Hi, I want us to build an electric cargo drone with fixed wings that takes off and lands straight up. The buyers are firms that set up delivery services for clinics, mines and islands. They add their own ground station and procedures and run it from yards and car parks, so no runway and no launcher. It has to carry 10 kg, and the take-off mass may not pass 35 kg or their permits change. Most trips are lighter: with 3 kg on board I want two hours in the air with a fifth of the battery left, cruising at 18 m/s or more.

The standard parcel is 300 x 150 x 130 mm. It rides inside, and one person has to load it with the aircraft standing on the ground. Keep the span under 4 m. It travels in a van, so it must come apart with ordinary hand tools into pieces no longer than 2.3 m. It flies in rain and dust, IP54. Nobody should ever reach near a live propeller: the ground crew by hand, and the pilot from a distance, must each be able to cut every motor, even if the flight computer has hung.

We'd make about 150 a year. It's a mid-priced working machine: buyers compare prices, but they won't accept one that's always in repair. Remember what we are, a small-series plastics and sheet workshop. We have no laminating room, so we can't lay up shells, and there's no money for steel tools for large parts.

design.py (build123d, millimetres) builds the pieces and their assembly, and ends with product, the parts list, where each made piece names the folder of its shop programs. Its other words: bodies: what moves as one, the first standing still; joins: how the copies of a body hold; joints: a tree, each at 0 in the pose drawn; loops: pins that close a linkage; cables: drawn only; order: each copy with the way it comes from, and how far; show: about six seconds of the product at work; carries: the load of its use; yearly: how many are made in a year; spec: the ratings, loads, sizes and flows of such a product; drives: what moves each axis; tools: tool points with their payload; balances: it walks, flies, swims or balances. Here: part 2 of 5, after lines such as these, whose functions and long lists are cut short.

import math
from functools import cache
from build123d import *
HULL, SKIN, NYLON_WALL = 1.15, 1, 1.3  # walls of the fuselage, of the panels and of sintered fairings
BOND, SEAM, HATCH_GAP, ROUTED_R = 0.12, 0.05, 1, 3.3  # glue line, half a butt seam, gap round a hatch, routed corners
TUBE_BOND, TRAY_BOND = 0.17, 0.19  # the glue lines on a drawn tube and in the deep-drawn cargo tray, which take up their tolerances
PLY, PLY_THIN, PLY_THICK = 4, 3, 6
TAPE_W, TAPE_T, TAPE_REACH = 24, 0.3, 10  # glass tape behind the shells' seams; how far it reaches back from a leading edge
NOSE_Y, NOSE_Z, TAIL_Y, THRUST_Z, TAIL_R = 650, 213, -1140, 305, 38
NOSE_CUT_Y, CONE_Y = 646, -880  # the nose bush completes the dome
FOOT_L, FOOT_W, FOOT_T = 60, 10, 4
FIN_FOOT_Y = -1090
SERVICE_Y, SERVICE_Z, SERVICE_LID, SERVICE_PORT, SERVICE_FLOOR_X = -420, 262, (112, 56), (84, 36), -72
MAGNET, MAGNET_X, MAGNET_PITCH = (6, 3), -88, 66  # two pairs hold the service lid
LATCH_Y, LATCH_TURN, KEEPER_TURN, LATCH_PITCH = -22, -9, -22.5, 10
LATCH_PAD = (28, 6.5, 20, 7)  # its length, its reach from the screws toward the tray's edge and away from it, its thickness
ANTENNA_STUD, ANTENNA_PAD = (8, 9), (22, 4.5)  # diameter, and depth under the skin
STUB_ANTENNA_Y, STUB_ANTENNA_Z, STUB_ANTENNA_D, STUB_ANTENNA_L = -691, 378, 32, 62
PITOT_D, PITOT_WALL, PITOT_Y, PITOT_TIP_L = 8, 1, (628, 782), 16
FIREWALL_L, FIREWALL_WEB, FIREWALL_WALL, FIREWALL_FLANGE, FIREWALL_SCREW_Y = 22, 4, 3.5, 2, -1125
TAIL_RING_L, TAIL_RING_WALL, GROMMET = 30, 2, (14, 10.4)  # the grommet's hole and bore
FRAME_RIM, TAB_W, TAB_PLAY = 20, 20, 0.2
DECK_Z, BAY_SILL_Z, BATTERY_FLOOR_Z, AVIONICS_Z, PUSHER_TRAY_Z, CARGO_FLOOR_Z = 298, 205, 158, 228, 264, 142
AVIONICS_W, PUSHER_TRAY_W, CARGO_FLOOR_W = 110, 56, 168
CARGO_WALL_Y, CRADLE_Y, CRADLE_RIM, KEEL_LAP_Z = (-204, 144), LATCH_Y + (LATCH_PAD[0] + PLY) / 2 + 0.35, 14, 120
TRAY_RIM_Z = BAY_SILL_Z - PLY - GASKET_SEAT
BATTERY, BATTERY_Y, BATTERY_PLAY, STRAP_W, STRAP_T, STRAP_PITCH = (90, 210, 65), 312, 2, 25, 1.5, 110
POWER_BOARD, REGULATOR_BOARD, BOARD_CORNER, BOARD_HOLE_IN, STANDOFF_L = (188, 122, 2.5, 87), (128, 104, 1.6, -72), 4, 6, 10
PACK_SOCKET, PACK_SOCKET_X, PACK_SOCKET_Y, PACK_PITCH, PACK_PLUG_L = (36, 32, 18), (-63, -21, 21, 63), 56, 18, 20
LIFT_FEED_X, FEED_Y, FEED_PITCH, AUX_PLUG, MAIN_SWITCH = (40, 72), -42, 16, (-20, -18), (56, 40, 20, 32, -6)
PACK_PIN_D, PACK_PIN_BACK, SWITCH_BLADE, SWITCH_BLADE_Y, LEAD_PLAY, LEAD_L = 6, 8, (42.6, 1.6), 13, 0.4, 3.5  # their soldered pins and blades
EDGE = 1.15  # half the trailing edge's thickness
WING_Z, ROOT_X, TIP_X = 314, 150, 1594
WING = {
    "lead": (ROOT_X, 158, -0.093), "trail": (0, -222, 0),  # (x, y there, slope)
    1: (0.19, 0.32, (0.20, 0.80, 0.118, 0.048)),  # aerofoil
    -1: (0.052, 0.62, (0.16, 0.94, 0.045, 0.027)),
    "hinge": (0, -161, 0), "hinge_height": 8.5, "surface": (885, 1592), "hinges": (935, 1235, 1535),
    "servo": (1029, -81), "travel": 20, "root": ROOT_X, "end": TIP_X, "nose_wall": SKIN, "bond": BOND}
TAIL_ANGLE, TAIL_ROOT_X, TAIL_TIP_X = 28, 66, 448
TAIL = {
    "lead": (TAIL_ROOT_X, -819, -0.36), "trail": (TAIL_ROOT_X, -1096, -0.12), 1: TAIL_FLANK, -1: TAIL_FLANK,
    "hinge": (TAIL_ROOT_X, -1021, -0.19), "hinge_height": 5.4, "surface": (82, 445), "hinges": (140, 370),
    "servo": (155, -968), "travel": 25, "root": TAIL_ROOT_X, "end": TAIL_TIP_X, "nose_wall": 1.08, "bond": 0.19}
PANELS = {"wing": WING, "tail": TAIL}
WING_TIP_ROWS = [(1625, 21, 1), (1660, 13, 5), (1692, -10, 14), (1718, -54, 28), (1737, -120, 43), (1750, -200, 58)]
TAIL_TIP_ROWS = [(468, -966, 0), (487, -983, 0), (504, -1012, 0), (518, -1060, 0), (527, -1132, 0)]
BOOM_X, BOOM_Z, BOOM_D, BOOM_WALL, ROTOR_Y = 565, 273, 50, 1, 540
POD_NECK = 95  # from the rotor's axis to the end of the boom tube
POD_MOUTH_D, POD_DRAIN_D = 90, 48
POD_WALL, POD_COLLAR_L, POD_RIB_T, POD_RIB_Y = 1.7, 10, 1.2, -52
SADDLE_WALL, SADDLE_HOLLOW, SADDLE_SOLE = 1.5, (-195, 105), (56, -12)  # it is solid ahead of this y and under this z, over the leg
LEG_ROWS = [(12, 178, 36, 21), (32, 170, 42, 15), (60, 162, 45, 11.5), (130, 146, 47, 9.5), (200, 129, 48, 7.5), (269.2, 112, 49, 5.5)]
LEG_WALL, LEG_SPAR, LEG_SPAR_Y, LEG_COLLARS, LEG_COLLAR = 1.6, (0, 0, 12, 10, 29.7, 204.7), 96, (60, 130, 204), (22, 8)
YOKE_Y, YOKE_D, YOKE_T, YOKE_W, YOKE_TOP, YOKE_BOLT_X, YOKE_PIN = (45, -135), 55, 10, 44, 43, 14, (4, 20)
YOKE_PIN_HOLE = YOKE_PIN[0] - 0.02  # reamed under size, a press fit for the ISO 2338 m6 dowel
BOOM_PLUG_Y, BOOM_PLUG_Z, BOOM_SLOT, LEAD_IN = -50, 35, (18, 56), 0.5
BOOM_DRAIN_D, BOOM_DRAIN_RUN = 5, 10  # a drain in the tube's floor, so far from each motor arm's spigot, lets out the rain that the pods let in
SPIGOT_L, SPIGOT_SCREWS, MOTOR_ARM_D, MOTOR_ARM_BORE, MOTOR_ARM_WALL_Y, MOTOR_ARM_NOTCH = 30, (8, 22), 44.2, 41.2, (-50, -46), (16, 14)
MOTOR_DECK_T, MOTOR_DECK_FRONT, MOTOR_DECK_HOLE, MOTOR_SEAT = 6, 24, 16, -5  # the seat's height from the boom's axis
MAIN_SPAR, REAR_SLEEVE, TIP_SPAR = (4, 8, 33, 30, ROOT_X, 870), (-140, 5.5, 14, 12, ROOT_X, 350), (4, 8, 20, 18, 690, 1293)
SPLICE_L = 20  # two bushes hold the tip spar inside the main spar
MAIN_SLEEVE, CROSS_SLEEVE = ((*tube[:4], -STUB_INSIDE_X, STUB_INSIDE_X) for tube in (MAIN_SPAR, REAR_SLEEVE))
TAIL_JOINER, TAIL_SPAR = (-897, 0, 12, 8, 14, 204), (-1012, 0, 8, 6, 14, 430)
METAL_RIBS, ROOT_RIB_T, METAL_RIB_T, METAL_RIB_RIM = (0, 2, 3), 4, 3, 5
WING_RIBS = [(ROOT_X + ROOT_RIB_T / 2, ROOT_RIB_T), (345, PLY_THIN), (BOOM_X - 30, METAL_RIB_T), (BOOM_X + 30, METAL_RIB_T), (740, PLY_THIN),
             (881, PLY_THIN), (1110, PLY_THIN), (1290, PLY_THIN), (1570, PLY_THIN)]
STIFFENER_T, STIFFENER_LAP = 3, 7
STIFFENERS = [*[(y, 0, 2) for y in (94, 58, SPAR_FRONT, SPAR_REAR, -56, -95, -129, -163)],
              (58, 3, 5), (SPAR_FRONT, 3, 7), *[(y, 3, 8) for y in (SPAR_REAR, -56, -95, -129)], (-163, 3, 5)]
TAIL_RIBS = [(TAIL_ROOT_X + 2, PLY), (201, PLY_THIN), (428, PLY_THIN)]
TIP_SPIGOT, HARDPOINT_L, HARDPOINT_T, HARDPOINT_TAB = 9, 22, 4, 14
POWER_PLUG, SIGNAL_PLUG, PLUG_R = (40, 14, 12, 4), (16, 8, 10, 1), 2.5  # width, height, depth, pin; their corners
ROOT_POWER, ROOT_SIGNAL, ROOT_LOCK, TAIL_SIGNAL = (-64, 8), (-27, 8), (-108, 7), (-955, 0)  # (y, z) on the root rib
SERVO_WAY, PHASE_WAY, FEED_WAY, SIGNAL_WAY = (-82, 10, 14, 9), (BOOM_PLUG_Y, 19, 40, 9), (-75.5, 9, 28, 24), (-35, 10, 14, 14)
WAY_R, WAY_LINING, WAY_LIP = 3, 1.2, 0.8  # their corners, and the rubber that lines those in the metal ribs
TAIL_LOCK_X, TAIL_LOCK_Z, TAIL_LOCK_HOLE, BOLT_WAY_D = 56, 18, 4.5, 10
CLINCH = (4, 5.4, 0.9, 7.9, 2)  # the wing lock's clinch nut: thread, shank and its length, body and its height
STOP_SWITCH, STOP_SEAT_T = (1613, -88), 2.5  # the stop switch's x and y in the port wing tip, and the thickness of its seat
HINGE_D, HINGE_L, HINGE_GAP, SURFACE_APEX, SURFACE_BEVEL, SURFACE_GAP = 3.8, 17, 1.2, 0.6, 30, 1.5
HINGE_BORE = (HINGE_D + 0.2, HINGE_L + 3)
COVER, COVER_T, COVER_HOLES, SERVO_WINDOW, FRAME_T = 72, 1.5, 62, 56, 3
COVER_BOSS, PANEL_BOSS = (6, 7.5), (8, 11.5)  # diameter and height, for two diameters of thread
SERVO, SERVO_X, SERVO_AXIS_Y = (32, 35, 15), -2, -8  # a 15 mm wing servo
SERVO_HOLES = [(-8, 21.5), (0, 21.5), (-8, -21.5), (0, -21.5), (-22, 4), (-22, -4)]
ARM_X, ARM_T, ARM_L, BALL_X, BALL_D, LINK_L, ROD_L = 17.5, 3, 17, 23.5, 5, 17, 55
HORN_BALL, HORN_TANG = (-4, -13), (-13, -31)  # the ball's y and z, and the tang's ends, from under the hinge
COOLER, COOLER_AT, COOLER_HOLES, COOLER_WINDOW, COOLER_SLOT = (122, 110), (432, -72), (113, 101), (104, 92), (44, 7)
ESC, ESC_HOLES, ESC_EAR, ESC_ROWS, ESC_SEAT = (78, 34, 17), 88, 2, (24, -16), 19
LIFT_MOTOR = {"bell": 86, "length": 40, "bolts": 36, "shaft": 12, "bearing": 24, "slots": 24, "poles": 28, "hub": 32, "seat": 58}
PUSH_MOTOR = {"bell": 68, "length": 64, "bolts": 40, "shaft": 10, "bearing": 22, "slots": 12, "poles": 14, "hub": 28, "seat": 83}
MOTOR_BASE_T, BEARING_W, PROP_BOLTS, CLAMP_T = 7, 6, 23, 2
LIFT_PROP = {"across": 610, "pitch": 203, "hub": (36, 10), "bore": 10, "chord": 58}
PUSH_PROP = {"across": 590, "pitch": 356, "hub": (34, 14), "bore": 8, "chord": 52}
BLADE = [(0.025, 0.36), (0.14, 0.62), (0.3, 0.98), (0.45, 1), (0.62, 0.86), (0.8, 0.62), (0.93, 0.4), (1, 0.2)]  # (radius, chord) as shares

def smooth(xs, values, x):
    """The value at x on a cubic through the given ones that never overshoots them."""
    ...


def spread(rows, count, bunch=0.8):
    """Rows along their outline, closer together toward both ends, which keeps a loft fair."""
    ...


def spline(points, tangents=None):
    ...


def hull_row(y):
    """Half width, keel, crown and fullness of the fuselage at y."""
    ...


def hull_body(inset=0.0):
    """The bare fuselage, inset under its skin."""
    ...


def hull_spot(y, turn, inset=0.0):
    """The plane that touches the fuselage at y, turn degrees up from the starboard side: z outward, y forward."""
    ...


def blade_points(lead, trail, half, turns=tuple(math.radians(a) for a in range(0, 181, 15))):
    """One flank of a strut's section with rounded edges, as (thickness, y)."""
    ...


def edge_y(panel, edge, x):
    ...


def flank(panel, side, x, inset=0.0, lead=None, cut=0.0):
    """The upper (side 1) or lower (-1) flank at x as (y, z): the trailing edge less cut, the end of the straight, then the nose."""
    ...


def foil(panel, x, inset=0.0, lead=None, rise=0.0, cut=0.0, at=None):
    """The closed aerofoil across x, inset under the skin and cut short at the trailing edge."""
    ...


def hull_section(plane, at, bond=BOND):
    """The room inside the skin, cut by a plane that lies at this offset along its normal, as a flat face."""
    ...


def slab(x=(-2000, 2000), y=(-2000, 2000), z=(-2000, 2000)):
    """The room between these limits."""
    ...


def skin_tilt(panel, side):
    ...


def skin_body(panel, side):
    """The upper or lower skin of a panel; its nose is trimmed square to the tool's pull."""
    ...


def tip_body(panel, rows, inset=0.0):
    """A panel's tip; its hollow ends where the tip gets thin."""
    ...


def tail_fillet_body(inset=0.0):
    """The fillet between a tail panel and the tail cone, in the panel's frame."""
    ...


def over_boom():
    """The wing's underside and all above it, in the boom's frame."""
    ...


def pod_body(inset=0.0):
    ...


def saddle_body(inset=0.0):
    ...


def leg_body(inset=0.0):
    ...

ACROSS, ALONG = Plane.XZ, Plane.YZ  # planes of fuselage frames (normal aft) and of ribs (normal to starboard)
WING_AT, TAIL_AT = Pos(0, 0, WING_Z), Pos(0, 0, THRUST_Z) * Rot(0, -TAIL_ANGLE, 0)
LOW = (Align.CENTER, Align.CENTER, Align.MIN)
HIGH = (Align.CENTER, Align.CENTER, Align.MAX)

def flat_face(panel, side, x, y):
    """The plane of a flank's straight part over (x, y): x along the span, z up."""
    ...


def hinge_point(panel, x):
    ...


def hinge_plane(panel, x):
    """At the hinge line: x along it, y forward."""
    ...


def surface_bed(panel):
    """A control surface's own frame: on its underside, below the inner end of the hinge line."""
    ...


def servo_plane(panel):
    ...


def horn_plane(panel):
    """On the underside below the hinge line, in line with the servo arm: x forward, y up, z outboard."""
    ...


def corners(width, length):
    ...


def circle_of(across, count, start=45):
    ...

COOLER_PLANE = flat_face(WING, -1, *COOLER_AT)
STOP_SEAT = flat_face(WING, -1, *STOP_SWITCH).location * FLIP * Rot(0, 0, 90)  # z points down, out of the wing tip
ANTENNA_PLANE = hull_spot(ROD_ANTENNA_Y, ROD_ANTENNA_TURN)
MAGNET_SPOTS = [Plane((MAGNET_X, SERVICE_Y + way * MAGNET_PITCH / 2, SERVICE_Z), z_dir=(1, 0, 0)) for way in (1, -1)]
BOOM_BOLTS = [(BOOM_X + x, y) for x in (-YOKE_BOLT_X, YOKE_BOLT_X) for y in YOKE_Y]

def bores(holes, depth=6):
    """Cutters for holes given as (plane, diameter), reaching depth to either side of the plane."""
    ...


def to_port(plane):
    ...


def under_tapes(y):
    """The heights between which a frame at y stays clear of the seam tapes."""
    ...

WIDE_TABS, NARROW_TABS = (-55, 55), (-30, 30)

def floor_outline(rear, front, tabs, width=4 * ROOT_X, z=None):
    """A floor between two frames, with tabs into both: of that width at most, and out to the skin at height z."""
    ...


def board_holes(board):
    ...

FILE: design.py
def make_cargo_cradle():
    """Leads the cargo's weight from the middle of the floor up to the pads of both keepers."""
    outline, floor = hull_section(ACROSS, PLY / 2 - CRADLE_Y, TRAY_BOND), CARGO_FLOOR_Z - PLY / 2
    with BuildPart() as cradle:
        with BuildSketch():
            add(outline)
            with Locations((0, TRAY_RIM_Z - PLY / 2)):
                Rectangle(4 * ROOT_X, 4 * ROOT_X, align=(Align.CENTER, Align.MIN), mode=Mode.SUBTRACT)
            with BuildSketch(mode=Mode.SUBTRACT):
                add(Face(outline.outer_wire().offset_2d(-CRADLE_RIM)))
                with Locations((0, floor)):
                    Rectangle(4 * ROOT_X, 4 * ROOT_X, align=(Align.CENTER, Align.MIN), mode=Mode.INTERSECT)
            with Locations((0, KEEL_LAP_Z + TAB_PLAY)):
                Rectangle(PLY + TAB_PLAY, ROOT_X, align=(Align.CENTER, Align.MAX), mode=Mode.SUBTRACT)
        extrude(amount=PLY / 2, both=True)
    return cradle.part


def make_cargo_keel():
    """Stiffens floor and tray from wall to wall; it is halved into the cradle."""
    outline, (rear, front) = hull_section(ALONG, PLY / 2, TRAY_BOND), CARGO_WALL_Y
    with BuildPart() as keel:
        with BuildSketch():
            add(outline)
            with Locations(((rear + front) / 2, CARGO_FLOOR_Z - PLY / 2)):
                Rectangle(front - rear - PLY, ROOT_X, align=(Align.CENTER, Align.MAX), mode=Mode.INTERSECT)
            with Locations((CRADLE_Y, KEEL_LAP_Z)):
                Rectangle(PLY + TAB_PLAY, ROOT_X, align=(Align.CENTER, Align.MIN), mode=Mode.SUBTRACT)
        extrude(amount=PLY / 2, both=True)
    return keel.part


def make_cargo_floor():
    with BuildPart() as floor:
        with BuildSketch():
            add(floor_outline(*CARGO_WALL_Y, NARROW_TABS, CARGO_FLOOR_W, CARGO_FLOOR_Z - PLY / 2))
            with Locations((0, sum(CARGO_WALL_Y) / 2)):
                with GridLocations(CARGO_FLOOR_W - 24, 110, 2, 3):  # for lashing straps
                    SlotOverall(STRAP_W + 5, 5, rotation=90, mode=Mode.SUBTRACT)
        extrude(amount=PLY / 2, both=True)
    return floor.part


def spine_top(y):
    return hull_row(y)[1] + 13


def make_tail_frame(tube):
    """A frame in the tail cone with sockets for one tube of each tail panel."""
    y, _, d, _, start, _ = tube
    sockets = [Plane(TAIL_AT * Pos(start, y, 0) * Rot(0, 90, 0))]
    sockets.append(to_port(sockets[0]))
    with BuildPart() as frame:
        add(slab(x=(-60, 60), y=(y - PLY / 2, y + PLY / 2), z=(200, under_tapes(y)[1])))
        with Locations([socket.offset(-3) for socket in sockets]):
            Cylinder(d / 2 + 2, 50, align=LOW)
        add(hull_body(HULL + BOND), mode=Mode.INTERSECT)
        with Locations([socket.offset(-0.5) for socket in sockets]):
            Cylinder(d / 2 + 0.15, 50, align=LOW, mode=Mode.SUBTRACT)
        with BuildSketch(ACROSS.offset(-y)):
            with Locations((0, (spine_top(y) + THRUST_Z) / 2)):
                SlotOverall(44, THRUST_Z - spine_top(y) - 10)
            with Locations((0, spine_top(y) + BOND)):
                Rectangle(PLY + TAB_PLAY, 30, align=(Align.CENTER, Align.MAX))
        extrude(amount=PLY / 2, both=True, mode=Mode.SUBTRACT)
    return frame.part


def make_fin_spine():
    """Leads the landing load from the fin's foot into both tail frames."""
    front, rear = TAIL_JOINER[0], TAIL_SPAR[0]
    with BuildPart() as spine:
        with BuildSketch():
            Polygon((FIN_FOOT_Y - 14, FOOT_T), (FIN_FOOT_Y + 18, FOOT_T), (front + 10, spine_top(front) - 40), (front + 10, spine_top(front)),
                    (front - 10, spine_top(front)), (rear + 10, spine_top(rear)), (rear - 14, spine_top(rear)), align=None)
            with Locations((-988, 195)):
                Circle(36, mode=Mode.SUBTRACT)
            with Locations((-1034, 112)):
                Circle(20, mode=Mode.SUBTRACT)
        extrude(amount=PLY / 2, both=True)
    return spine.part


def make_foot():
    with BuildPart() as foot:
        with BuildSketch():
            SlotOverall(FOOT_L, FOOT_W, rotation=90)
        extrude(amount=FOOT_T)
    return foot.part


TAIL_RING_R = TAIL_R - HULL - 0.15
TAIL_RING_BORE_R = TAIL_RING_R - TAIL_RING_WALL
FIREWALL_R, FIREWALL_BORE = TAIL_RING_BORE_R - 0.04, 20
TAIL_RING_HOLES, FIREWALL_TAPS = ([Plane((x, y, TAIL_Y - FIREWALL_SCREW_Y), z_dir=(x, y, 0)) for x, y in circle_of(2 * r, 4)] for r in (TAIL_RING_R, FIREWALL_R))


def make_tail_ring():
    """Bonded into the end of the tail cone; the firewall's flange and screws bear on it, and nothing on the skin."""
    with BuildPart() as ring:
        with Locations((0, 0, -FIREWALL_FLANGE)):
            Cylinder(TAIL_RING_R, TAIL_RING_L, align=HIGH)
        Hole(TAIL_RING_BORE_R)
        chamfer(ring.edges().filter_by(GeomType.CIRCLE).group_by(Axis.Z)[0].sort_by(SortBy.RADIUS)[-1], LEAD_IN)
        with Locations(TAIL_RING_HOLES):
            Hole(1.6, TAIL_RING_WALL + 1)
    return ring.part


def make_firewall():
    """A cup that slides into the tail ring up to its flange; z points aft from its outer face."""
    with BuildPart() as firewall:
        Cylinder(FIREWALL_R, FIREWALL_L, align=HIGH)
        chamfer(firewall.edges().sort_by(Axis.Z)[0], LEAD_IN)
        Cylinder(TAIL_RING_R, FIREWALL_FLANGE, align=HIGH)
        with Locations((0, 0, -FIREWALL_WEB)):
            Cylinder(FIREWALL_R - FIREWALL_WALL, FIREWALL_L, align=HIGH, mode=Mode.SUBTRACT)
        Hole(FIREWALL_BORE / 2)
        with Locations(circle_of(PUSH_MOTOR["bolts"], 4)):
            Hole(2.25)
        with Locations(FIREWALL_TAPS):
            Hole(1.5, FIREWALL_WALL + 1)
    return firewall.part


NOSE_BUSH_R, NOSE_BUSH_RIM, NOSE_BUSH_SPIGOT, NOSE_BUSH_BORE, NOSE_DOME_R = 14.2, 0.5, (19, 14), PITOT_D + 0.1, 30
NOSE_DOME = (PITOT_D / 2 + 1, NOSE_Y - NOSE_CUT_Y), (NOSE_BUSH_R, NOSE_BUSH_RIM)


def make_nose_bush():
    """Completes the nose's dome and holds the pitot tube; z points forward."""
    rise, (d, length) = NOSE_Y - NOSE_CUT_Y, NOSE_BUSH_SPIGOT
    with BuildPart() as bush:
        with BuildSketch(Plane.XZ):
            with BuildLine():
                Polyline(NOSE_DOME[1], (NOSE_BUSH_R, 0), (d / 2, 0), (d / 2, -length), (NOSE_BUSH_BORE / 2, -length), (NOSE_BUSH_BORE / 2, rise), NOSE_DOME[0])
                RadiusArc(*NOSE_DOME, NOSE_DOME_R)
            make_face()
        revolve(axis=Axis.Z)
    return bush.part


PITOT_TUBE_L = PITOT_Y[1] - PITOT_Y[0] - PITOT_TIP_L


def make_pitot_tube():
    with BuildPart() as tube:
        Cylinder(PITOT_D / 2, PITOT_TUBE_L, align=LOW)
        Hole(PITOT_D / 2 - PITOT_WALL)
    return tube.part


PITOT_TIP_SPIGOT, PITOT_MOUTH, PITOT_CHAMFER = (5.9, 6), 2.5, 2


def make_pitot_tip():
    with BuildPart() as tip:
        Cylinder(PITOT_D / 2, PITOT_TIP_L, align=LOW)
        chamfer(tip.edges().sort_by(Axis.Z)[-1], PITOT_CHAMFER)
        Cylinder(PITOT_TIP_SPIGOT[0] / 2, PITOT_TIP_SPIGOT[1], align=HIGH)
        Hole(PITOT_MOUTH / 2)
    return tip.part


def service_prism(width, height, radius, start=-ROOT_X, end=0):
    with BuildSketch(ALONG.offset(start)) as outline:
        with Locations((SERVICE_Y, SERVICE_Z)):
            RectangleRounded(width, height, radius)
    return Solid.extrude(outline.sketch.face(), (end - start, 0, 0))


def make_service_lid():
    """A low rim on its back finds the port; two bosses carry its magnets."""
    grip, (width, height) = hull_spot(SERVICE_Y, 180), SERVICE_PORT
    with BuildPart() as rim:
        add(service_prism(width - 1, height - 1, 7.5))
        add(service_prism(width - 4, height - 4, 6), mode=Mode.SUBTRACT)
        add(hull_body(2), mode=Mode.SUBTRACT)
        with Locations([spot.offset(-BOND) for spot in MAGNET_SPOTS]):
            Cylinder(MAGNET[0] / 2 + 1.5, 30, align=HIGH)
            Cylinder(MAGNET[0] / 2 + BOND, MAGNET[1], align=HIGH, mode=Mode.SUBTRACT)
        add(hull_body(-0.7), mode=Mode.INTERSECT)
    with BuildPart() as lid:
        add(service_prism(*SERVICE_LID, 10))
        add(hull_body(-1.5), mode=Mode.INTERSECT)
        with BuildSketch(grip):
            SlotOverall(62, 7, rotation=90)
        extrude(amount=5, taper=15)
        add(hull_body(-SEAM), mode=Mode.SUBTRACT)
        add(rim.part)
    return lid.part


SWITCH_CUTOUT = (19.2, 12.9)


def make_service_box():
    """The well behind the service lid, which carries the arming switch."""
    width, height = SERVICE_PORT
    with BuildPart() as box:
        add(service_prism(*SERVICE_LID, 10))
        add(hull_body(HULL + BOND + 2), mode=Mode.SUBTRACT)
        add(service_prism(width + 3, height + 3, 9.5, end=SERVICE_FLOOR_X + 2))
        add(hull_body(HULL + BOND), mode=Mode.INTERSECT)
        add(service_prism(width, height, 8, end=SERVICE_FLOOR_X), mode=Mode.SUBTRACT)
        with BuildSketch(ALONG.offset(SERVICE_FLOOR_X)):
            with Locations((SERVICE_Y, SERVICE_Z)):
                Rectangle(*SWITCH_CUTOUT)
        extrude(amount=3, mode=Mode.SUBTRACT)
        with Locations(MAGNET_SPOTS):
            Cylinder(MAGNET[0] / 2 + 1.5, SERVICE_FLOOR_X - MAGNET_X + 1, align=LOW)
            Cylinder(MAGNET[0] / 2 + BOND, MAGNET[1], align=LOW, mode=Mode.SUBTRACT)
    return box.part


ANTENNA_PLUG, ANTENNA_SOCKET_D = (10, 12), 14


def make_antenna_foot():
    with BuildPart() as foot:
        with Locations((0, STUB_ANTENNA_Y, STUB_ANTENNA_Z)):
            Cone(STUB_ANTENNA_D / 2 + 4, STUB_ANTENNA_D / 2 - 1, 40, align=HIGH)
            Hole(ANTENNA_SOCKET_D / 2 + BOND)
            with Locations((0, 0, -ANTENNA_PLUG[1] + 2)):
                Cylinder(STUB_ANTENNA_D / 2 - 3, 40, align=HIGH, mode=Mode.SUBTRACT)
        add(hull_body(-BOND), mode=Mode.SUBTRACT)
    return foot.part


def make_antenna_pad():
    """Gives the rod antenna's nut a flat seat behind the skin."""
    with BuildPart() as pad:
        with Locations(ANTENNA_PLANE):
            Cylinder(ANTENNA_PAD[0] / 2, ANTENNA_PAD[1], align=HIGH)
            Hole(ANTENNA_STUD[0] / 2 + 0.2)
        add(hull_body(HULL + BOND), mode=Mode.INTERSECT)
    return pad.part


def make_latch_pad(turn, away):
    """Follows the skin behind a latch (away 1) or its keeper (-1), and takes its two screws in inserts."""
    length, near, far, thickness = LATCH_PAD
    spot = hull_spot(LATCH_Y, turn)
    skin = [spot.to_local_coords(hull_spot(LATCH_Y, turn + away * step).origin) for step in (-6, 0, 10)]
    with BuildPart() as pad:
        with BuildSketch(ALONG):
            with BuildLine():
                face = ThreePointArc([(math.copysign(math.hypot(p.X, p.Y), step * away), p.Z - HULL - 2 * BOND) for p, step in zip(skin, (-1, 0, 1))])
                Polyline(face @ 1, ((face @ 1).X, -HULL - thickness), ((face @ 0).X, -HULL - thickness), face @ 0)
            make_face()
        extrude(amount=length / 2, both=True)
        with Locations((0, away * (far - near) / 2)):
            Box(length, near + far, 3 * thickness, mode=Mode.INTERSECT)
        with GridLocations(LATCH_PITCH, 0, 2, 1):
            Hole(2)
    return pad.part


def make_board(sizes):
    with BuildPart() as board:
        with BuildSketch():
            RectangleRounded(*sizes[:2], BOARD_CORNER)
            with Locations(board_holes(sizes)):
                Circle(1.6, mode=Mode.SUBTRACT)
        extrude(amount=sizes[2])
    return board.part


def make_power_board():
    """With the holes for the pack sockets' pins and the slots for the main switch's blades."""
    with BuildPart() as board:
        add(make_board(POWER_BOARD))
        with BuildSketch():
            with Locations([(x, PACK_SOCKET_Y - PACK_PIN_BACK) for x in PACK_SOCKET_X]), GridLocations(PACK_PITCH, 0, 2, 1):
                Circle((PACK_PIN_D + LEAD_PLAY) / 2)
            with Locations(MAIN_SWITCH[3:]), GridLocations(0, 2 * SWITCH_BLADE_Y, 1, 2):
                SlotOverall(*(size + LEAD_PLAY for size in SWITCH_BLADE))
        extrude(amount=POWER_BOARD[2], mode=Mode.SUBTRACT)
    return board.part


# ================================================================ wings and tail panels
def skin_openings(name, side):
    """What the router cuts from a skin, as faces seen from above."""
    panel = PANELS[name]
    start, past = panel["surface"][0] - SURFACE_GAP, panel["end"] + 20
    web = lambda x: hinge_plane(panel, x).from_local_coords((0, HINGE_GAP, 0)).Y
    with BuildSketch() as cuts:
        Polygon((start, web(start)), (start, edge_y(panel, "trail", start) - 20), (past, edge_y(panel, "trail", past) - 20), (past, web(past)), align=None)
        fillet(cuts.vertices().group_by(Axis.X)[0].sort_by(Axis.Y)[-1], ROUTED_R)
        if side < 0:
            with Locations(panel["servo"]):
                RectangleRounded(SERVO_WINDOW, SERVO_WINDOW, ROUTED_R)
        if name == "wing" and side < 0:
            with Locations(COOLER_AT):
                RectangleRounded(*COOLER_WINDOW, 4)
            for y, length in ((YOKE_Y[0], YOKE_T + 4), (YOKE_Y[1], YOKE_T + 4), (BOOM_PLUG_Y, 66)):
                with Locations((BOOM_X, y)):
                    RectangleRounded(YOKE_W + 6, length, ROUTED_R)
    return cuts.sketch


def skin_holes(name, side):
    """Drilled holes of a skin as (plane on the skin, diameter)."""
    panel = PANELS[name]
    if side > 0:
        holes = [(spot, BOLT_WAY_D) for spot in BOOM_BOLTS] * (name == "wing")
    else:
        holes = [(servo_plane(panel).from_local_coords((*spot, 0)), 2.6) for spot in corners(COVER_HOLES, COVER_HOLES)]
        holes += [(COOLER_PLANE.from_local_coords((*spot, 0)), 3.4) for spot in corners(*COOLER_HOLES)] * (name == "wing")
    return [(Plane(skin_tilt(panel, side) * Pos(x, y, smooth(*zip(*flank(panel, side, x)), y))), d) for (x, y, *_), d in holes]


@cache
def make_skin(name, side):
    bed = Plane(skin_tilt(PANELS[name], side))
    with BuildPart() as skin:
        add(bed * skin_body(PANELS[name], side))
        extrude(bed.offset(-60) * skin_openings(name, side), 120, mode=Mode.SUBTRACT)
        add(bores(skin_holes(name, side), 3), mode=Mode.SUBTRACT)
    return skin.part


def rib_outline(panel, x, thickness, inset=None):
    """A rib's shape in (y, z): the aerofoil under the skins, cut short where the hinge web runs."""
    face = x + thickness / 2
    web_front = edge_y(panel, "hinge", x - thickness / 2) + (HINGE_GAP + PLY) * math.hypot(1, panel["hinge"][2]) + BOND
    cut = web_front - edge_y(panel, "trail", face) if x > panel["surface"][0] else 24
    return ALONG.to_local_coords(Face(foil(panel, face, inset or panel["nose_wall"] + panel["bond"], cut=cut, at=0)))


def root_fittings(lock_d):
    """Windows for the plugs, and the lock screw's hole, in a root rib."""
    with BuildSketch() as holes:
        for spot, plug in ((ROOT_POWER, POWER_PLUG), (ROOT_SIGNAL, SIGNAL_PLUG)):
            with Locations(spot):
                RectangleRounded(plug[0] + TAB_PLAY, plug[1] + TAB_PLAY, PLUG_R)
        with Locations(ROOT_LOCK):
            Circle(lock_d / 2)
    return holes.sketch


def wing_room(x, y):
    """The heights under the wing's upper skin and over its lower one, at the shallower face of a stiffener."""
    def height(side, at):
        ys, zs = zip(*flank(WING, side, x, SKIN + BOND))
        return smooth(ys, zs, at) if at > ys[1] else smooth(ys[:2], zs[:2], at)

    upper, lower = ([height(side, y + way * STIFFENER_T / 2) for way in (-1, 1)] for side in (1, -1))
    return min(upper), max(lower)


def rib_light(x, rear, front):
    """A lightening window in a metal rib, between these two y."""
    (top, bottom), (nose_top, nose_bottom) = wing_room(x, rear), wing_room(x, front)
    with BuildSketch() as light:
        Polygon((rear, bottom + METAL_RIB_RIM), (front, nose_bottom + METAL_RIB_RIM), (front, nose_top - METAL_RIB_RIM), (rear, top - METAL_RIB_RIM), align=None)
        fillet(light.vertices(), 4)
    return light.sketch


def clear_of_tape(panel, x):
    """What a rib gives up at its nose, where the seam tape runs past it."""
    return Face.make_rect(4 * TAPE_REACH, 100, Plane((edge_y(panel, "lead", x) + TAPE_REACH - 1.5, 0)))


def make_wing_rib(number):
    x, thickness = WING_RIBS[number]
    lead, inner = edge_y(WING, "lead", x), 0 < number < len(WING_RIBS) - 1
    ways = {1: (FEED_WAY, SIGNAL_WAY), 2: (SERVO_WAY, PHASE_WAY)}.get(number, (SERVO_WAY,) * (number > 0))
    with BuildPart() as rib:
        with BuildSketch():
            add(rib_outline(WING, x, thickness))
            add(clear_of_tape(WING, x) if inner else root_fittings(CLINCH[1]) if number == 0 else [], mode=Mode.SUBTRACT)
            for y, z, d, _, first, last in (MAIN_SPAR, REAR_SLEEVE, TIP_SPAR):
                if first < x < last:
                    with Locations((y, z)):
                        Circle(d / 2 + 0.1, mode=Mode.SUBTRACT)
            for y, z, width, height in ways:
                with Locations((y, z)):
                    RectangleRounded(width, height, WAY_R, mode=Mode.SUBTRACT)
            for y, first, last in STIFFENERS:
                if first < number < last:
                    with Locations((y, wing_room(x, y)[0] - STIFFENER_LAP)):
                        Rectangle(STIFFENER_T + TAB_PLAY, 2 * STIFFENER_LAP, align=(Align.CENTER, Align.MIN), mode=Mode.SUBTRACT)
            if number in METAL_RIBS:
                add(rib_light(x, YOKE_Y[0] + (16 if number else -16), lead - 24), mode=Mode.SUBTRACT)
            if number in METAL_RIBS[1:]:
                with Locations([(y, YOKE_TOP + BOOM_Z - WING_Z + HARDPOINT_T / 2) for y in (*YOKE_Y, BOOM_PLUG_Y)]):
                    Rectangle(HARDPOINT_TAB + TAB_PLAY, HARDPOINT_T + TAB_PLAY, mode=Mode.SUBTRACT)
        extrude(amount=thickness / 2, both=True)
    return rib.part


def make_stiffener(number):
    """A spanwise web between both skins, halved into the ribs that it crosses; x along the span, y up."""
    y, first, last = STIFFENERS[number]
    start, end = (WING_RIBS[k][0] + way * (WING_RIBS[k][1] / 2 + BOND) for k, way in ((first, 1), (last, -1)))
    if first == 0 and abs(y - ROOT_POWER[0]) < POWER_PLUG[0] / 2:  # the cables cross at both its ends
        start, end = start + 50, COOLER_AT[0] + COOLER_WINDOW[0] / 2
    stations = [start + (end - start) * k / 6 for k in range(7)]
    upper, lower = ([(x, wing_room(x, y)[side]) for x in stations] for side in (0, 1))
    # it arches over the controllers and the servo: (y, width, first x, last x, height over the skin)
    arches = [(COOLER_AT[1], COOLER[1], WING_RIBS[1][0], COOLER_AT[0] + COOLER[0] / 2 + 10, ESC_SEAT + FRAME_T + 1),
              (WING["servo"][1], COVER, WING["servo"][0] - COVER / 2 - 20, WING["servo"][0] + COVER / 2, SERVO[2] + 1)]
    with BuildPart() as stiffener:
        with BuildSketch():
            with BuildLine():
                Spline(*lower)
                Line(lower[-1], upper[-1])
                Spline(*upper[::-1])
                Line(upper[0], lower[0])
            make_face()
            for x, thickness in WING_RIBS[first + 1:last]:
                with Locations((x, wing_room(x, y)[0] - STIFFENER_LAP + BOND)):
                    Rectangle(thickness + TAB_PLAY, 60, align=(Align.CENTER, Align.MAX), mode=Mode.SUBTRACT)
            for middle, width, inboard, outboard, height in arches:
                if abs(y - middle) < width / 2:
                    with Locations((inboard, flat_face(WING, -1, inboard, y - STIFFENER_T / 2).origin.Z + height + BOND)):
                        Rectangle(outboard - inboard, 60, align=(Align.MIN, Align.MAX), mode=Mode.SUBTRACT)
        extrude(amount=STIFFENER_T / 2, both=True)
    return stiffener.part


def make_fuselage_root_rib():
    with BuildPart() as rib:
        with BuildSketch():
            add(rib_outline(WING, ROOT_X, 0, 1.5))
            for y, z, d, *_ in (MAIN_SLEEVE, CROSS_SLEEVE):
                with Locations((y, z)):
                    Circle(d / 2 + 0.1, mode=Mode.SUBTRACT)
            add(root_fittings(4.5), mode=Mode.SUBTRACT)
            add(rib_light(ROOT_X, YOKE_Y[0] - 16, WING["lead"][1] - 24), mode=Mode.SUBTRACT)
        extrude(amount=METAL_RIB_T / 2, both=True)
    return rib.part


def make_spar_bush():
    with BuildPart() as bush:
        Cylinder(MAIN_SPAR[3] / 2 - TUBE_BOND, SPLICE_L)
        Hole(TIP_SPAR[2] / 2 + TUBE_BOND)
        chamfer(bush.edges().filter_by(GeomType.CIRCLE), LEAD_IN)
    return bush.part


def make_joiner_stop(tube):
    """The plug in a wing tube that the joiner's end meets."""
    with BuildPart() as stop:
        Cylinder(tube[3] / 2 - BOND, PLY)
    return stop.part


TAIL_JOINER_L, TAIL_JOINER_HOLE_X = TAIL_JOINER[5] - TAIL_JOINER[4], TAIL_LOCK_X - sum(TAIL_JOINER[4:]) / 2


def make_tail_joiner():
    """A tail panel's front tube; the lock screw's end enters the hole in its upper wall."""
    with BuildPart() as joiner:
        add(make_tube(TAIL_JOINER))
        with Locations((TAIL_JOINER_HOLE_X, 0, 0)):
            Cylinder(TAIL_LOCK_HOLE / 2, TAIL_JOINER[2], align=LOW, mode=Mode.SUBTRACT)
    return joiner.part


def make_tail_rib(number):
    x, thickness = TAIL_RIBS[number]
    with BuildPart() as rib:
        with BuildSketch():
            add(rib_outline(TAIL, x, thickness))
            for y, z, d, _, _, last in (TAIL_JOINER, TAIL_SPAR):
                if x < last:
                    with Locations((y, z)):
                        Circle(d / 2 + 0.1, mode=Mode.SUBTRACT)
            if number == 0:
                with Locations(TAIL_SIGNAL):
                    Rectangle(SIGNAL_PLUG[0] + TAB_PLAY, SIGNAL_PLUG[1] + TAB_PLAY, mode=Mode.SUBTRACT)
            elif number < len(TAIL_RIBS) - 1:
                add(clear_of_tape(TAIL, x), mode=Mode.SUBTRACT)
        extrude(amount=thickness / 2, both=True)
    return rib.part


def web_plane(panel):
    """The hinge web's middle plane: x along the hinge, y up, z aft."""
    hinge = hinge_plane(panel, panel["surface"][0])
    return Plane(hinge.from_local_coords((0, HINGE_GAP + PLY / 2, 0)), x_dir=hinge.x_dir, z_dir=-hinge.y_dir)


def along_hinge(panel, x):
    return (hinge_point(panel, x) - hinge_point(panel, panel["surface"][0])).length


def make_web(name):
    """The rear spar, which closes the panel ahead of its control surface and takes the hinges."""
    panel, plane = PANELS[name], web_plane(PANELS[name])

    def height(run, side):
        spot = plane.from_local_coords((run, 0, PLY / 2))
        under = (SKIN + panel["bond"]) * math.hypot(1, panel[side][0])
        return flat_face(panel, side, spot.X, spot.Y).origin.Z - side * under - spot.Z

    ends = (-2 * (name == "wing") - 6 * (name == "tail"), along_hinge(panel, panel["end"]) - 1.5)
    with BuildPart() as web:
        with BuildSketch():
            Polygon(*[(run, height(run, -1)) for run in ends], *[(run, height(run, 1)) for run in ends[::-1]], align=None)
            with Locations([(along_hinge(panel, x), 0) for x in panel["hinges"]]):
                Circle(HINGE_BORE[0] / 2, mode=Mode.SUBTRACT)
        extrude(amount=PLY / 2, both=True)
    return web.part


def make_hinge_block(name, hinge, width):
    """A wedge ahead of the web, bonded to it and to both skins, that holds the whole of a hinge's fixed leg; it stands in the hinge's frame."""
    panel = PANELS[name]
    plane = hinge_plane(panel, panel["hinges"][hinge])

    def height(run, side):
        spot = plane.from_local_coords((width / 2, run, 0))  # at its outer end, where a tapered panel is thinnest
        return flat_face(panel, side, spot.X, spot.Y).origin.Z - side * (SKIN + panel["bond"]) * math.hypot(1, panel[side][0]) - spot.Z

    ends = (HINGE_GAP + PLY + BOND, HINGE_L)
    with BuildPart() as block:
        with BuildSketch(ALONG):
            Polygon(*[(run, height(run, -1)) for run in ends], *[(run, height(run, 1)) for run in ends[::-1]], align=None)
        extrude(amount=width / 2, both=True)
        with Locations(ACROSS):
            Hole(HINGE_BORE[0] / 2)
    return block.part


def hardpoint_outline(length):
    span = WING_RIBS[3][0] - WING_RIBS[2][0]
    with BuildSketch() as outline:
        Rectangle(span - METAL_RIB_T, length)
        Rectangle(span + METAL_RIB_T, HARDPOINT_TAB)
    return outline.sketch


def make_hardpoint():
    with BuildPart() as plate:
        with BuildSketch():
            add(hardpoint_outline(HARDPOINT_L))
            with GridLocations(2 * YOKE_BOLT_X, 0, 2, 1):
                Circle(2.75, mode=Mode.SUBTRACT)
        extrude(amount=HARDPOINT_T / 2, both=True)
    return plate.part


def make_socket_plate():
    with BuildPart() as plate:
        with BuildSketch():
            add(hardpoint_outline(POWER_PLUG[0] + 12))
            RectangleRounded(POWER_PLUG[1] + TAB_PLAY, POWER_PLUG[0] + TAB_PLAY, PLUG_R, mode=Mode.SUBTRACT)
        extrude(amount=HARDPOINT_T / 2, both=True)
    return plate.part


@cache
def make_tip(name):
    panel, rows = PANELS[name], {"wing": WING_TIP_ROWS, "tail": TAIL_TIP_ROWS}[name]
    end, under = panel["end"], panel["nose_wall"] + panel["bond"]
    cut = edge_y(panel, "hinge", end - TIP_SPIGOT) - edge_y(panel, "trail", end) + 8
    with BuildPart() as tip:
        add(tip_body(panel, rows))
        add(tip_body(panel, rows, NYLON_WALL), mode=Mode.SUBTRACT)
        extrude(Face(foil(panel, end, under, cut=cut, at=end + 0.5)), TIP_SPIGOT, dir=(-1, 0, 0))
        with BuildSketch(ALONG.offset(end + 2)):  # the spigot is open, to let the powder out
            with BuildLine():
                upper, lower = (flank(panel, side, end, under + NYLON_WALL, cut=cut + 2)[:-4] for side in (1, -1))
                Polyline(upper[1], upper[0], lower[0], lower[1])
                Spline(*lower[1:])
                Line(lower[-1], upper[-1])
                Spline(*upper[1:])
            make_face()
        extrude(amount=2 * TIP_SPIGOT, dir=(-1, 0, 0), mode=Mode.SUBTRACT)
    return tip.part

def make_switch_tip():
    """The port wing tip, drawn to starboard: a flat seat in its underside takes the stop switch."""
    with BuildPart() as tip:
        add(make_tip("wing"))
        with Locations(STOP_SEAT):
            Box(SWITCH_CUTOUT[0] + 8, SWITCH_CUTOUT[1] + 8, STOP_SEAT_T, align=HIGH)
            Box(*SWITCH_CUTOUT, 3 * STOP_SEAT_T, mode=Mode.SUBTRACT)
    return tip.part


@cache
def make_tail_fillet():
    """Fairs a tail panel into the cone, guides its tubes, and carries its socket and lock screw."""
    face = TAIL_ROOT_X - SEAM
    with BuildPart() as fairing:
        add(tail_fillet_body())
        add(tail_fillet_body(NYLON_WALL + 0.2), mode=Mode.SUBTRACT)
        with BuildSketch(ALONG.offset(face - 1)):
            for y, z, d, *_ in (TAIL_JOINER, TAIL_SPAR):
                with Locations((y, z)):
                    Circle(d / 2 + 1.8)
            with Locations(TAIL_SIGNAL):
                Rectangle(SIGNAL_PLUG[0] + 3, SIGNAL_PLUG[1] + 3)
        extrude(amount=-17)
        with Locations((TAIL_LOCK_X, TAIL_JOINER[0], 0)):
            Cylinder(5, TAIL_LOCK_Z, align=LOW)
            Cylinder(2.5, TAIL_LOCK_Z, align=LOW, mode=Mode.SUBTRACT)
        with BuildSketch(ALONG.offset(face)):
            for y, z, d, *_ in (TAIL_JOINER, TAIL_SPAR):
                with Locations((y, z)):
                    Circle(d / 2 + 0.15)
            with Locations(TAIL_SIGNAL):
                Rectangle(SIGNAL_PLUG[0] + TAB_PLAY, SIGNAL_PLUG[1] + TAB_PLAY)
        extrude(amount=-20, mode=Mode.SUBTRACT)
        add(TAIL_AT.inverse() * hull_body(-BOND), mode=Mode.SUBTRACT)
    return fairing.part


def surface_outline(panel):
    """A control surface's corners on its bed: inner nose, inner tail, outer tail, outer nose."""
    bed, spots = surface_bed(panel), []
    for x in panel["surface"]:
        tail, fore = (bed.to_local_coords(flat_face(panel, -1, x, edge_y(panel, edge, x)).origin) for edge in ("trail", "hinge"))
        nose = tail + (fore - tail) * ((-SURFACE_APEX - tail.Y) / (fore.Y - tail.Y))
        spots.append([(nose.X, nose.Y), (tail.X, tail.Y)])
    return spots[0] + spots[1][::-1]


def surface_top(panel):
    """The plane of a control surface's upper face, on its bed."""
    return Plane(surface_bed(panel).location.inverse() * flat_face(panel, 1, *panel["servo"]).location)


def horn_slot(panel):
    """Centres of the ends of the horn's slot, on the surface's bed."""
    return [tuple(surface_bed(panel).to_local_coords(horn_plane(panel).from_local_coords((y, 0, 0))))[:2] for y in HORN_TANG]


def hinge_holes(panel):
    """Planes at the hinge holes' mouths, on the surface's bed; z points out of the hole."""
    return [Plane(surface_bed(panel).location.inverse() * hinge_plane(panel, x).location * Rot(-90, 0, 0)) for x in panel["hinges"]]


@cache
def make_surface(name):
    """An aileron or ruddervator."""
    panel = PANELS[name]
    apex, back = panel["hinge_height"], math.tan(math.radians(SURFACE_BEVEL))
    with BuildPart() as surface:
        with BuildSketch():
            Polygon(*surface_outline(panel), align=None)
        extrude(amount=3 * apex)
        split(bisect_by=surface_top(panel), keep=Keep.BOTTOM)
        with BuildSketch(ALONG.offset(-50)):
            for way in (1, -1):
                Polygon(*[(-SURFACE_APEX, apex), (-SURFACE_APEX, apex + 2 * way * apex), (-SURFACE_APEX - 2 * apex * back, apex + 2 * way * apex)][::way], align=None)
        extrude(amount=panel["end"], mode=Mode.SUBTRACT)
        with BuildSketch():
            SlotArc(Edge.make_line(*horn_slot(panel)), ARM_T + 0.1)
        extrude(amount=3 * apex, mode=Mode.SUBTRACT)
        with Locations(hinge_holes(panel)):
            Hole(HINGE_BORE[0] / 2, HINGE_BORE[1])
    return surface.part


def make_horn(name):
    """x forward, y up from the surface's underside."""
    panel, (front, rear), (ball_y, ball_z) = PANELS[name], HORN_TANG, HORN_BALL
    plane = horn_plane(panel)
    top = lambda y: 2 * EDGE + (panel[1][0] + panel[-1][0]) * (plane.origin.Y + y - edge_y(panel, "trail", plane.origin.X)) - 0.4
    with BuildPart() as horn:
        with BuildSketch():
            Polygon((front + 4, 0), (front, 0), (front, top(front)), (rear, top(rear)), (rear, 0), (rear - 4, 0), (rear - 4, -2),
                    (ball_y - 1.5, ball_z - 3), (ball_y + 3, ball_z + 1.5), align=None)
            with Locations(HORN_BALL):
                Circle(3.5)
                Circle(1, mode=Mode.SUBTRACT)
            with Locations((front - 1, -6)):
                Circle(2.5, mode=Mode.SUBTRACT)
        extrude(amount=ARM_T / 2, both=True)
    return horn.part


def make_servo_cover():
    with BuildPart() as cover:
        with BuildSketch():
            RectangleRounded(COVER, COVER, 3)
            with Locations(corners(COVER_HOLES, COVER_HOLES)):
                Circle(1.25, mode=Mode.SUBTRACT)
            with Locations(SERVO_HOLES):
                Circle(1.2, mode=Mode.SUBTRACT)
            with Locations((ARM_X, SERVO_AXIS_Y)):
                SlotOverall(24, ARM_T + 1.5, rotation=90, mode=Mode.SUBTRACT)
        extrude(amount=COVER_T / 2, both=True)
    return cover.part


def make_servo_frame():
    """Takes the cover's screws behind the skin."""
    with BuildPart() as frame:
        with BuildSketch():
            RectangleRounded(COVER - 2, COVER - 2, 3)
            RectangleRounded(SERVO_WINDOW, SERVO_WINDOW, 3, mode=Mode.SUBTRACT)
        extrude(amount=FRAME_T)
        with Locations(corners(COVER_HOLES, COVER_HOLES)):
            Cylinder(COVER_BOSS[0] / 2, COVER_BOSS[1], align=LOW)
            Hole(0.85)
    return frame.part


def make_cooling_panel():
    with BuildPart() as panel:
        with BuildSketch():
            RectangleRounded(*COOLER, 5)
            with Locations(corners(*COOLER_HOLES)):
                Circle(1.7, mode=Mode.SUBTRACT)
            with GridLocations(COOLER_SLOT[0] + 8, 2 * COOLER_SLOT[1] + 1, 2, 6):
                SlotOverall(*COOLER_SLOT, mode=Mode.SUBTRACT)
        extrude(amount=COVER_T / 2, both=True)
    return panel.part


def make_controller_frame():
    """Frames the cooling window and holds two speed controllers over it; z = 0 is the wing's underside."""
    rim = SKIN + BOND
    with BuildPart() as frame:
        with BuildSketch(Plane.XY.offset(rim)):
            RectangleRounded(*COOLER, 5)
            RectangleRounded(*COOLER_WINDOW, 4, mode=Mode.SUBTRACT)
        extrude(amount=FRAME_T + 1)
        with Locations([(way * ESC_HOLES / 2, 0, rim) for way in (-1, 1)]):
            Box(10, COOLER_WINDOW[1] + 6, ESC_SEAT + FRAME_T + 1 - rim, align=LOW)
            Box(10, COOLER_WINDOW[1], ESC_SEAT - rim, align=LOW, mode=Mode.SUBTRACT)
        with Locations([(way * ESC_HOLES / 2, y, ESC_SEAT) for way in (-1, 1) for y in ESC_ROWS] + [(*spot, rim) for spot in corners(*COOLER_HOLES)]):
            Cylinder(PANEL_BOSS[0] / 2, PANEL_BOSS[1], align=LOW)
            Cylinder(1.1, PANEL_BOSS[1], align=LOW, mode=Mode.SUBTRACT)
    return frame.part


# ================================================================ booms
BOOM_L = 2 * (ROTOR_Y - POD_NECK)
BOOM_SEAT_R = BOOM_D / 2 + TUBE_BOND
# holes along the tube's top, in line with its slot, place and clock the yokes and both motor arms: (y, diameter)
BOOM_HOLES = [*[(y, YOKE_PIN[0] + 0.1) for y in YOKE_Y], *[(way * (BOOM_L / 2 - run), 3.1) for way in (-1, 1) for run in SPIGOT_SCREWS]]
BOOM_DRAINS = [(0, way * (BOOM_L / 2 - SPIGOT_L - BOOM_DRAIN_RUN)) for way in (-1, 1)]


def make_boom_tube():
    with BuildPart() as tube:
        with BuildSketch(ACROSS):
            Circle(BOOM_D / 2)
            Circle(BOOM_D / 2 - BOOM_WALL, mode=Mode.SUBTRACT)
        extrude(amount=BOOM_L / 2, both=True)
        with BuildSketch():
            with Locations((0, BOOM_PLUG_Y)):
                SlotOverall(*BOOM_SLOT[::-1], rotation=90)
            for y, d in BOOM_HOLES:
                with Locations((0, y)):
                    Circle(d / 2)
        extrude(amount=BOOM_D, mode=Mode.SUBTRACT)
        with Locations(BOOM_DRAINS):
            Cylinder(BOOM_DRAIN_D / 2, BOOM_D, align=HIGH, mode=Mode.SUBTRACT)
    return tube.part


YOKE_TAP = (11, 15)  # depth of the thread and of its core hole


def make_yoke():
    """Ring round the boom tube with a head for two bolts, and for the dowel that enters the tube; y up."""
    with BuildPart() as yoke:
        with BuildSketch():
            Circle(YOKE_D / 2)
            Rectangle(YOKE_W, YOKE_TOP, align=(Align.CENTER, Align.MIN))
            Circle(BOOM_SEAT_R, mode=Mode.SUBTRACT)
        extrude(amount=YOKE_T / 2, both=True)
        fillet(yoke.edges().filter_by(Axis.Z).filter_by(lambda e: abs(abs(e.center().X) - YOKE_W / 2) < 0.01 and e.center().Y < YOKE_TOP - 1), 6)
        with Locations([Plane((x, YOKE_TOP, 0), z_dir=(0, 1, 0)) for x in (-YOKE_BOLT_X, YOKE_BOLT_X)]):
            Hole(2.5, YOKE_TAP[0])
            Hole(2.1, YOKE_TAP[1])
        chamfer(yoke.edges().filter_by(GeomType.CIRCLE).filter_by(lambda e: abs(e.radius - BOOM_SEAT_R) < 0.01), LEAD_IN)
        with Locations(Plane((0, YOKE_TOP, 0), z_dir=(0, 1, 0))):
            Hole(YOKE_PIN_HOLE / 2, YOKE_TOP / 2)
    return yoke.part


@cache
def make_saddle(way):
    """The front (1) or rear (-1) fairing between boom and wing."""
    with BuildPart() as saddle:
        add(saddle_body())
        add(saddle_body(SADDLE_WALL) & slab(y=SADDLE_HOLLOW).cut(slab(y=(SADDLE_SOLE[0], BOOM_L), z=(-BOOM_D, SADDLE_SOLE[1]))), mode=Mode.SUBTRACT)
        add(slab(y=sorted((BOOM_PLUG_Y + way * SEAM, way * BOOM_L))), mode=Mode.INTERSECT)
        add(over_boom(), mode=Mode.SUBTRACT)
        Cylinder(BOOM_SEAT_R, BOOM_L, rotation=(90, 0, 0), mode=Mode.SUBTRACT)
    return saddle.part


def make_plug_holder():
    """Its tongue fits the slot in the tube; the plug stands on a ledge, and its six wires leave through the open floor."""
    (length, width, depth, _), seat = POWER_PLUG, BOOM_PLUG_Z - POWER_PLUG[2]
    with BuildPart() as holder:
        with BuildSketch(Plane.XY.offset(BOOM_PLUG_Z - 2)):
            SlotOverall(BOOM_SLOT[1] + 8, BOOM_SLOT[0] + 6, rotation=90)
        extrude(amount=-depth)
        Cylinder(BOOM_SEAT_R, 2 * BOOM_D, rotation=(90, 0, 0), mode=Mode.SUBTRACT)
        with BuildSketch(Plane.XY.offset(seat - 2)):
            SlotOverall(BOOM_SLOT[1] - 2 * TUBE_BOND, BOOM_SLOT[0] - 2 * TUBE_BOND, rotation=90)
        extrude(amount=depth / 2)
        with BuildSketch(Plane.XY.offset(seat)):
            RectangleRounded(width + TAB_PLAY, length + TAB_PLAY, PLUG_R)
        extrude(amount=depth, mode=Mode.SUBTRACT)
        with BuildSketch():
            RectangleRounded(width - 4, length - 2, PLUG_R)
        extrude(amount=seat, mode=Mode.SUBTRACT)
    return holder.part


def make_leg():
    """A carbon tube stands in three collars inside it, and bears on the saddle; a slot in its top wall lets the powder out."""
    depth, lead, trail, half = LEG_ROWS[1]
    collars = [slab(y=(LEG_SPAR_Y - LEG_COLLAR[0] / 2, LEG_SPAR_Y + LEG_COLLAR[0] / 2), z=(-at - LEG_COLLAR[1] / 2, -at + LEG_COLLAR[1] / 2)) for at in LEG_COLLARS]
    with BuildPart() as leg:
        add(leg_body())
        add(leg_body(LEG_WALL).cut(saddle_body(-BOND - LEG_WALL), *collars), mode=Mode.SUBTRACT)
        add(saddle_body(-BOND), mode=Mode.SUBTRACT)
        with BuildSketch():
            with Locations((0, (lead + trail) / 2)):
                SlotOverall((lead - trail) / 2, half, rotation=90)
        extrude(amount=-depth - 2 * LEG_WALL, mode=Mode.SUBTRACT)
        with Locations((0, LEG_SPAR_Y)):
            Cylinder(LEG_SPAR[2] / 2 + TUBE_BOND, LEG_SPAR[5], align=HIGH, mode=Mode.SUBTRACT)
    return leg.part


SPIGOT_R, POD_SEAT_R = BOOM_D / 2 - BOOM_WALL - TUBE_BOND, MOTOR_ARM_D / 2 + TUBE_BOND


def pod_outside(side):
    """The upper (1) or lower (-1) half of a pod, solid."""
    with BuildPart() as half:
        add(pod_body())
        split(bisect_by=Plane.XY, keep=Keep.TOP if side > 0 else Keep.BOTTOM)
    return half.part


def pod_hollow(side):
    """What the mould's core leaves free in a pod shell: its inside, its seat on the motor arm, and the opening over or under the motor."""
    with BuildPart() as hollow:
        add(pod_body(POD_WALL) & slab(y=(POD_COLLAR_L - POD_NECK, POD_NECK)))
        with Locations(ACROSS.offset(POD_NECK)):
            Cylinder(POD_SEAT_R, 3 * POD_COLLAR_L)
        with BuildSketch(Plane.XY.offset(side * BOOM_D / 4)):
            Circle((POD_MOUTH_D if side > 0 else POD_DRAIN_D) / 2)
        extrude(amount=side * BOOM_D / 2, taper=1)
    return hollow.part


def pod_rib(side):
    """A second seat on the motor arm's neck."""
    with BuildPart() as rib:
        with BuildSketch():
            with Locations((0, POD_RIB_Y)):
                Rectangle(2 * POD_MOUTH_D, POD_RIB_T)
        extrude(amount=side * BOOM_D * 0.7, taper=-0.5)
        add(pod_body(POD_WALL / 2), mode=Mode.INTERSECT)
        Cylinder(POD_SEAT_R, 2 * POD_NECK, rotation=(90, 0, 0), mode=Mode.SUBTRACT)
    return rib.part


@cache
def make_pod_shell(side):
    """The upper (1) or lower (-1) shell of a motor pod, a fairing only."""
    with BuildPart() as shell:
        add(pod_outside(side))
        add(pod_hollow(side), mode=Mode.SUBTRACT)
        add(pod_rib(side))
    return shell.part


MOTOR_ARM_END, MOTOR_ARM_DRILL = -POD_NECK - SPIGOT_L, (20, 6)  # the drill that opens the bore, and the depth of its point
SPIGOT_TAPS = [(0, -POD_NECK - run) for run in SPIGOT_SCREWS]


def make_motor_arm():
    """Carries a lift motor straight into the boom tube, where it is bonded and held by two screws."""
    (back, front), bore = MOTOR_ARM_WALL_Y, MOTOR_ARM_BORE / 2
    with BuildPart() as arm:
        with BuildSketch():
            Polygon((0, back + MOTOR_ARM_DRILL[1]), (MOTOR_ARM_DRILL[0] / 2, back), (bore, back), (bore, MOTOR_ARM_END), (SPIGOT_R - LEAD_IN, MOTOR_ARM_END),
                    (SPIGOT_R, MOTOR_ARM_END + LEAD_IN), (SPIGOT_R, -POD_NECK), (MOTOR_ARM_D / 2, -POD_NECK), (MOTOR_ARM_D / 2, MOTOR_DECK_FRONT),
                    (0, MOTOR_DECK_FRONT), align=None)
        revolve(axis=Axis.Y)
        for z in ((MOTOR_SEAT, BOOM_D), (-BOOM_D, MOTOR_SEAT - MOTOR_DECK_T)):
            add(slab(y=(front, POD_NECK), z=z), mode=Mode.SUBTRACT)
        with BuildSketch(Plane.XY.offset(MOTOR_SEAT)):  # the motor's lead and its plug pass this notch
            with Locations((0, front)):
                SlotOverall(2 * MOTOR_ARM_NOTCH[1], MOTOR_ARM_NOTCH[0], rotation=90)
        extrude(amount=BOOM_D, mode=Mode.SUBTRACT)
        Hole(MOTOR_DECK_HOLE / 2)
        with Locations(circle_of(LIFT_MOTOR["bolts"], 4)):
            Hole(2.25)
        with Locations(SPIGOT_TAPS):
            Cylinder(1.5, BOOM_D, align=LOW, mode=Mode.SUBTRACT)
    return arm.part


def make_prop_clamp():
    with BuildPart() as clamp:
        with BuildSketch():
            Circle(LIFT_MOTOR["hub"] / 2)
            Circle(4, mode=Mode.SUBTRACT)
            with Locations(circle_of(PROP_BOLTS, 4)):
                Circle(1.7, mode=Mode.SUBTRACT)
        extrude(amount=CLAMP_T / 2, both=True)
    return clamp.part


# ================================================================ bought units
def core_sizes(motor):
    """Radius of the stator, and where its stack starts and ends."""
    return motor["bell"] / 2 - 5, MOTOR_BASE_T + 6, motor["length"] - 11


def bearing_levels(motor):
    return 3, motor["length"] - 8 - BEARING_W


def stator_stack(motor):
    radius, low, high = core_sizes(motor)
    with BuildPart() as stack:
        with BuildSketch(Plane.XY.offset(low)):
            Circle(radius - 12)
            with PolarLocations(radius - 7, motor["slots"]):
                Rectangle(12, 2.4 * radius / motor["slots"])
            with PolarLocations(radius - 1.2, motor["slots"]):
                Rectangle(2, 4.8 * radius / motor["slots"])
        extrude(amount=high - low)
    return stack.part


def make_stator(motor):
    """Base, bearing tube and laminated stack; z = 0 is the mounting face."""
    tube_top = bearing_levels(motor)[1] + BEARING_W
    with BuildPart() as stator:
        Cylinder(motor["bell"] / 2 - 3, MOTOR_BASE_T, align=LOW)
        with PolarLocations(motor["bell"] / 2 - 12, 4):
            Cylinder(5, MOTOR_BASE_T, align=LOW, mode=Mode.SUBTRACT)
        Cylinder(motor["bearing"] / 2 + 3, tube_top, align=LOW)
        add(stator_stack(motor))
        Hole(motor["bearing"] / 2 - 1.5)
        Cylinder(motor["bearing"] / 2, bearing_levels(motor)[0] + BEARING_W, align=LOW, mode=Mode.SUBTRACT)
        with Locations((0, 0, tube_top)):
            Cylinder(motor["bearing"] / 2, BEARING_W, align=HIGH, mode=Mode.SUBTRACT)
        with Locations(circle_of(motor["bolts"], 4)):
            Cylinder(2, MOTOR_BASE_T + 2, align=LOW, mode=Mode.SUBTRACT)
    return stator.part


def make_winding(motor):
    radius, low, high = core_sizes(motor)
    with BuildPart() as coils:
        with BuildSketch(Plane.XY.offset(low - 3)):
            with PolarLocations(radius - 7, motor["slots"]):
                Rectangle(8, 6.6 * (radius - 11) / motor["slots"])
        extrude(amount=high - low + 6)
        add(stator_stack(motor), mode=Mode.SUBTRACT)
    return coils.part


def make_motor_bearing(motor):
    with BuildPart() as bearing:
        Cylinder(motor["bearing"] / 2, BEARING_W, align=LOW)
        Hole(motor["shaft"] / 2 + 0.03)
        with BuildSketch(Plane.XY, Plane.XY.offset(BEARING_W)):  # the shields lie back between the rings
            Circle(motor["bearing"] / 2 - 1.5)
            Circle(motor["shaft"] / 2 + 1.7, mode=Mode.SUBTRACT)
        extrude(amount=0.4, both=True, mode=Mode.SUBTRACT)
    return bearing.part


PUSHER_STUD = 38


def make_bell(motor):
    """Magnet bell, shaft and propeller hub."""
    radius, length, (core, low, high), (foot, head) = motor["bell"] / 2, motor["length"], core_sizes(motor), bearing_levels(motor)
    with BuildPart() as bell:
        with Locations((0, 0, length)):
            Cylinder(radius, length - MOTOR_BASE_T - 1, align=HIGH)
        chamfer(bell.edges().sort_by(Axis.Z)[-1], 3)
        Cylinder(radius - 2.5, length - 5, align=LOW, mode=Mode.SUBTRACT)
        with PolarLocations((radius + motor["hub"] / 2) / 2 - 2, 6):
            Hole(radius / 6)
        with Locations((0, 0, low)):
            with PolarLocations(core + 1.6, motor["poles"]):
                Box(2.4, 4.6 * core / motor["poles"], high - low, align=LOW)
        with Locations((0, 0, motor["seat"])):
            Cylinder(motor["hub"] / 2, motor["seat"] - length, align=HIGH)
            Cylinder(motor["shaft"] / 2 + 1.5, motor["seat"] - head - BEARING_W - SEAM, align=HIGH)
            Cylinder(motor["shaft"] / 2, motor["seat"] - 1, align=HIGH)
        with Locations((0, 0, foot - SEAM)):  # retainer
            Cylinder(motor["shaft"] / 2 + 1.5, 1.5, align=HIGH)
        with Locations((0, 0, motor["seat"])):
            if motor is PUSH_MOTOR:  # M8 stud
                Cylinder(PUSH_PROP["bore"] / 2, PUSHER_STUD, align=LOW)
            else:
                Cylinder(LIFT_PROP["bore"] / 2 - 0.03, 6, align=LOW)
                with Locations(circle_of(PROP_BOLTS, 4)):
                    Hole(1.5, 9)
    return bell.part


@cache
def make_propeller(lift):
    """Two blades along x that thrust up z when they turn right-handed about it."""
    prop = LIFT_PROP if lift else PUSH_PROP
    (hub_d, hub_t), rims = prop["hub"], []
    for share, width in spread(BLADE, 14):
        radius, chord = share * prop["across"] / 2, width * prop["chord"]
        twist = math.degrees(math.atan(prop["pitch"] / (2 * math.pi * max(radius, prop["across"] / 5)))) * min(1, (share - BLADE[0][0]) / 0.2)
        thick = max(0.8 * hub_t * (1 - share) ** 2.5, 0.07 * chord)
        points = blade_points(0.42 * chord, -0.58 * chord, thick / 2)
        section = Wire([spline([(0, y, z) for z, y in points]), spline([(0, y, -0.6 * z) for z, y in points[::-1]])])
        rims.append(Pos(radius, 0, hub_t / 2) * Rot(twist, 0, 0) * section)
    with BuildPart() as propeller:
        with PolarLocations(0, 2):
            add(Solid.make_loft(rims))
        Cylinder(hub_d / 2, hub_t, align=LOW)
        Hole(prop["bore"] / 2 + 0.02)
        if lift:
            with Locations(circle_of(PROP_BOLTS, 4)):
                Hole(1.6)
    return propeller.part


def make_controller():
    """A finned speed controller that hangs by two ears from z = 0."""
    length, width, height = ESC
    with BuildPart() as controller:
        Box(length, width, height, align=HIGH)
        fillet(controller.edges().filter_by(Axis.Z), 2)
        with Locations((0, 0, -height)):
            with GridLocations(0, 4, 1, 8):
                Box(length, 2.4, 5, align=LOW, mode=Mode.SUBTRACT)
        with BuildSketch():
            SlotCenterToCenter(ESC_HOLES, 9)
            with GridLocations(ESC_HOLES, 0, 2, 1):
                Circle(1.6, mode=Mode.SUBTRACT)
        extrude(amount=-ESC_EAR)
    return controller.part
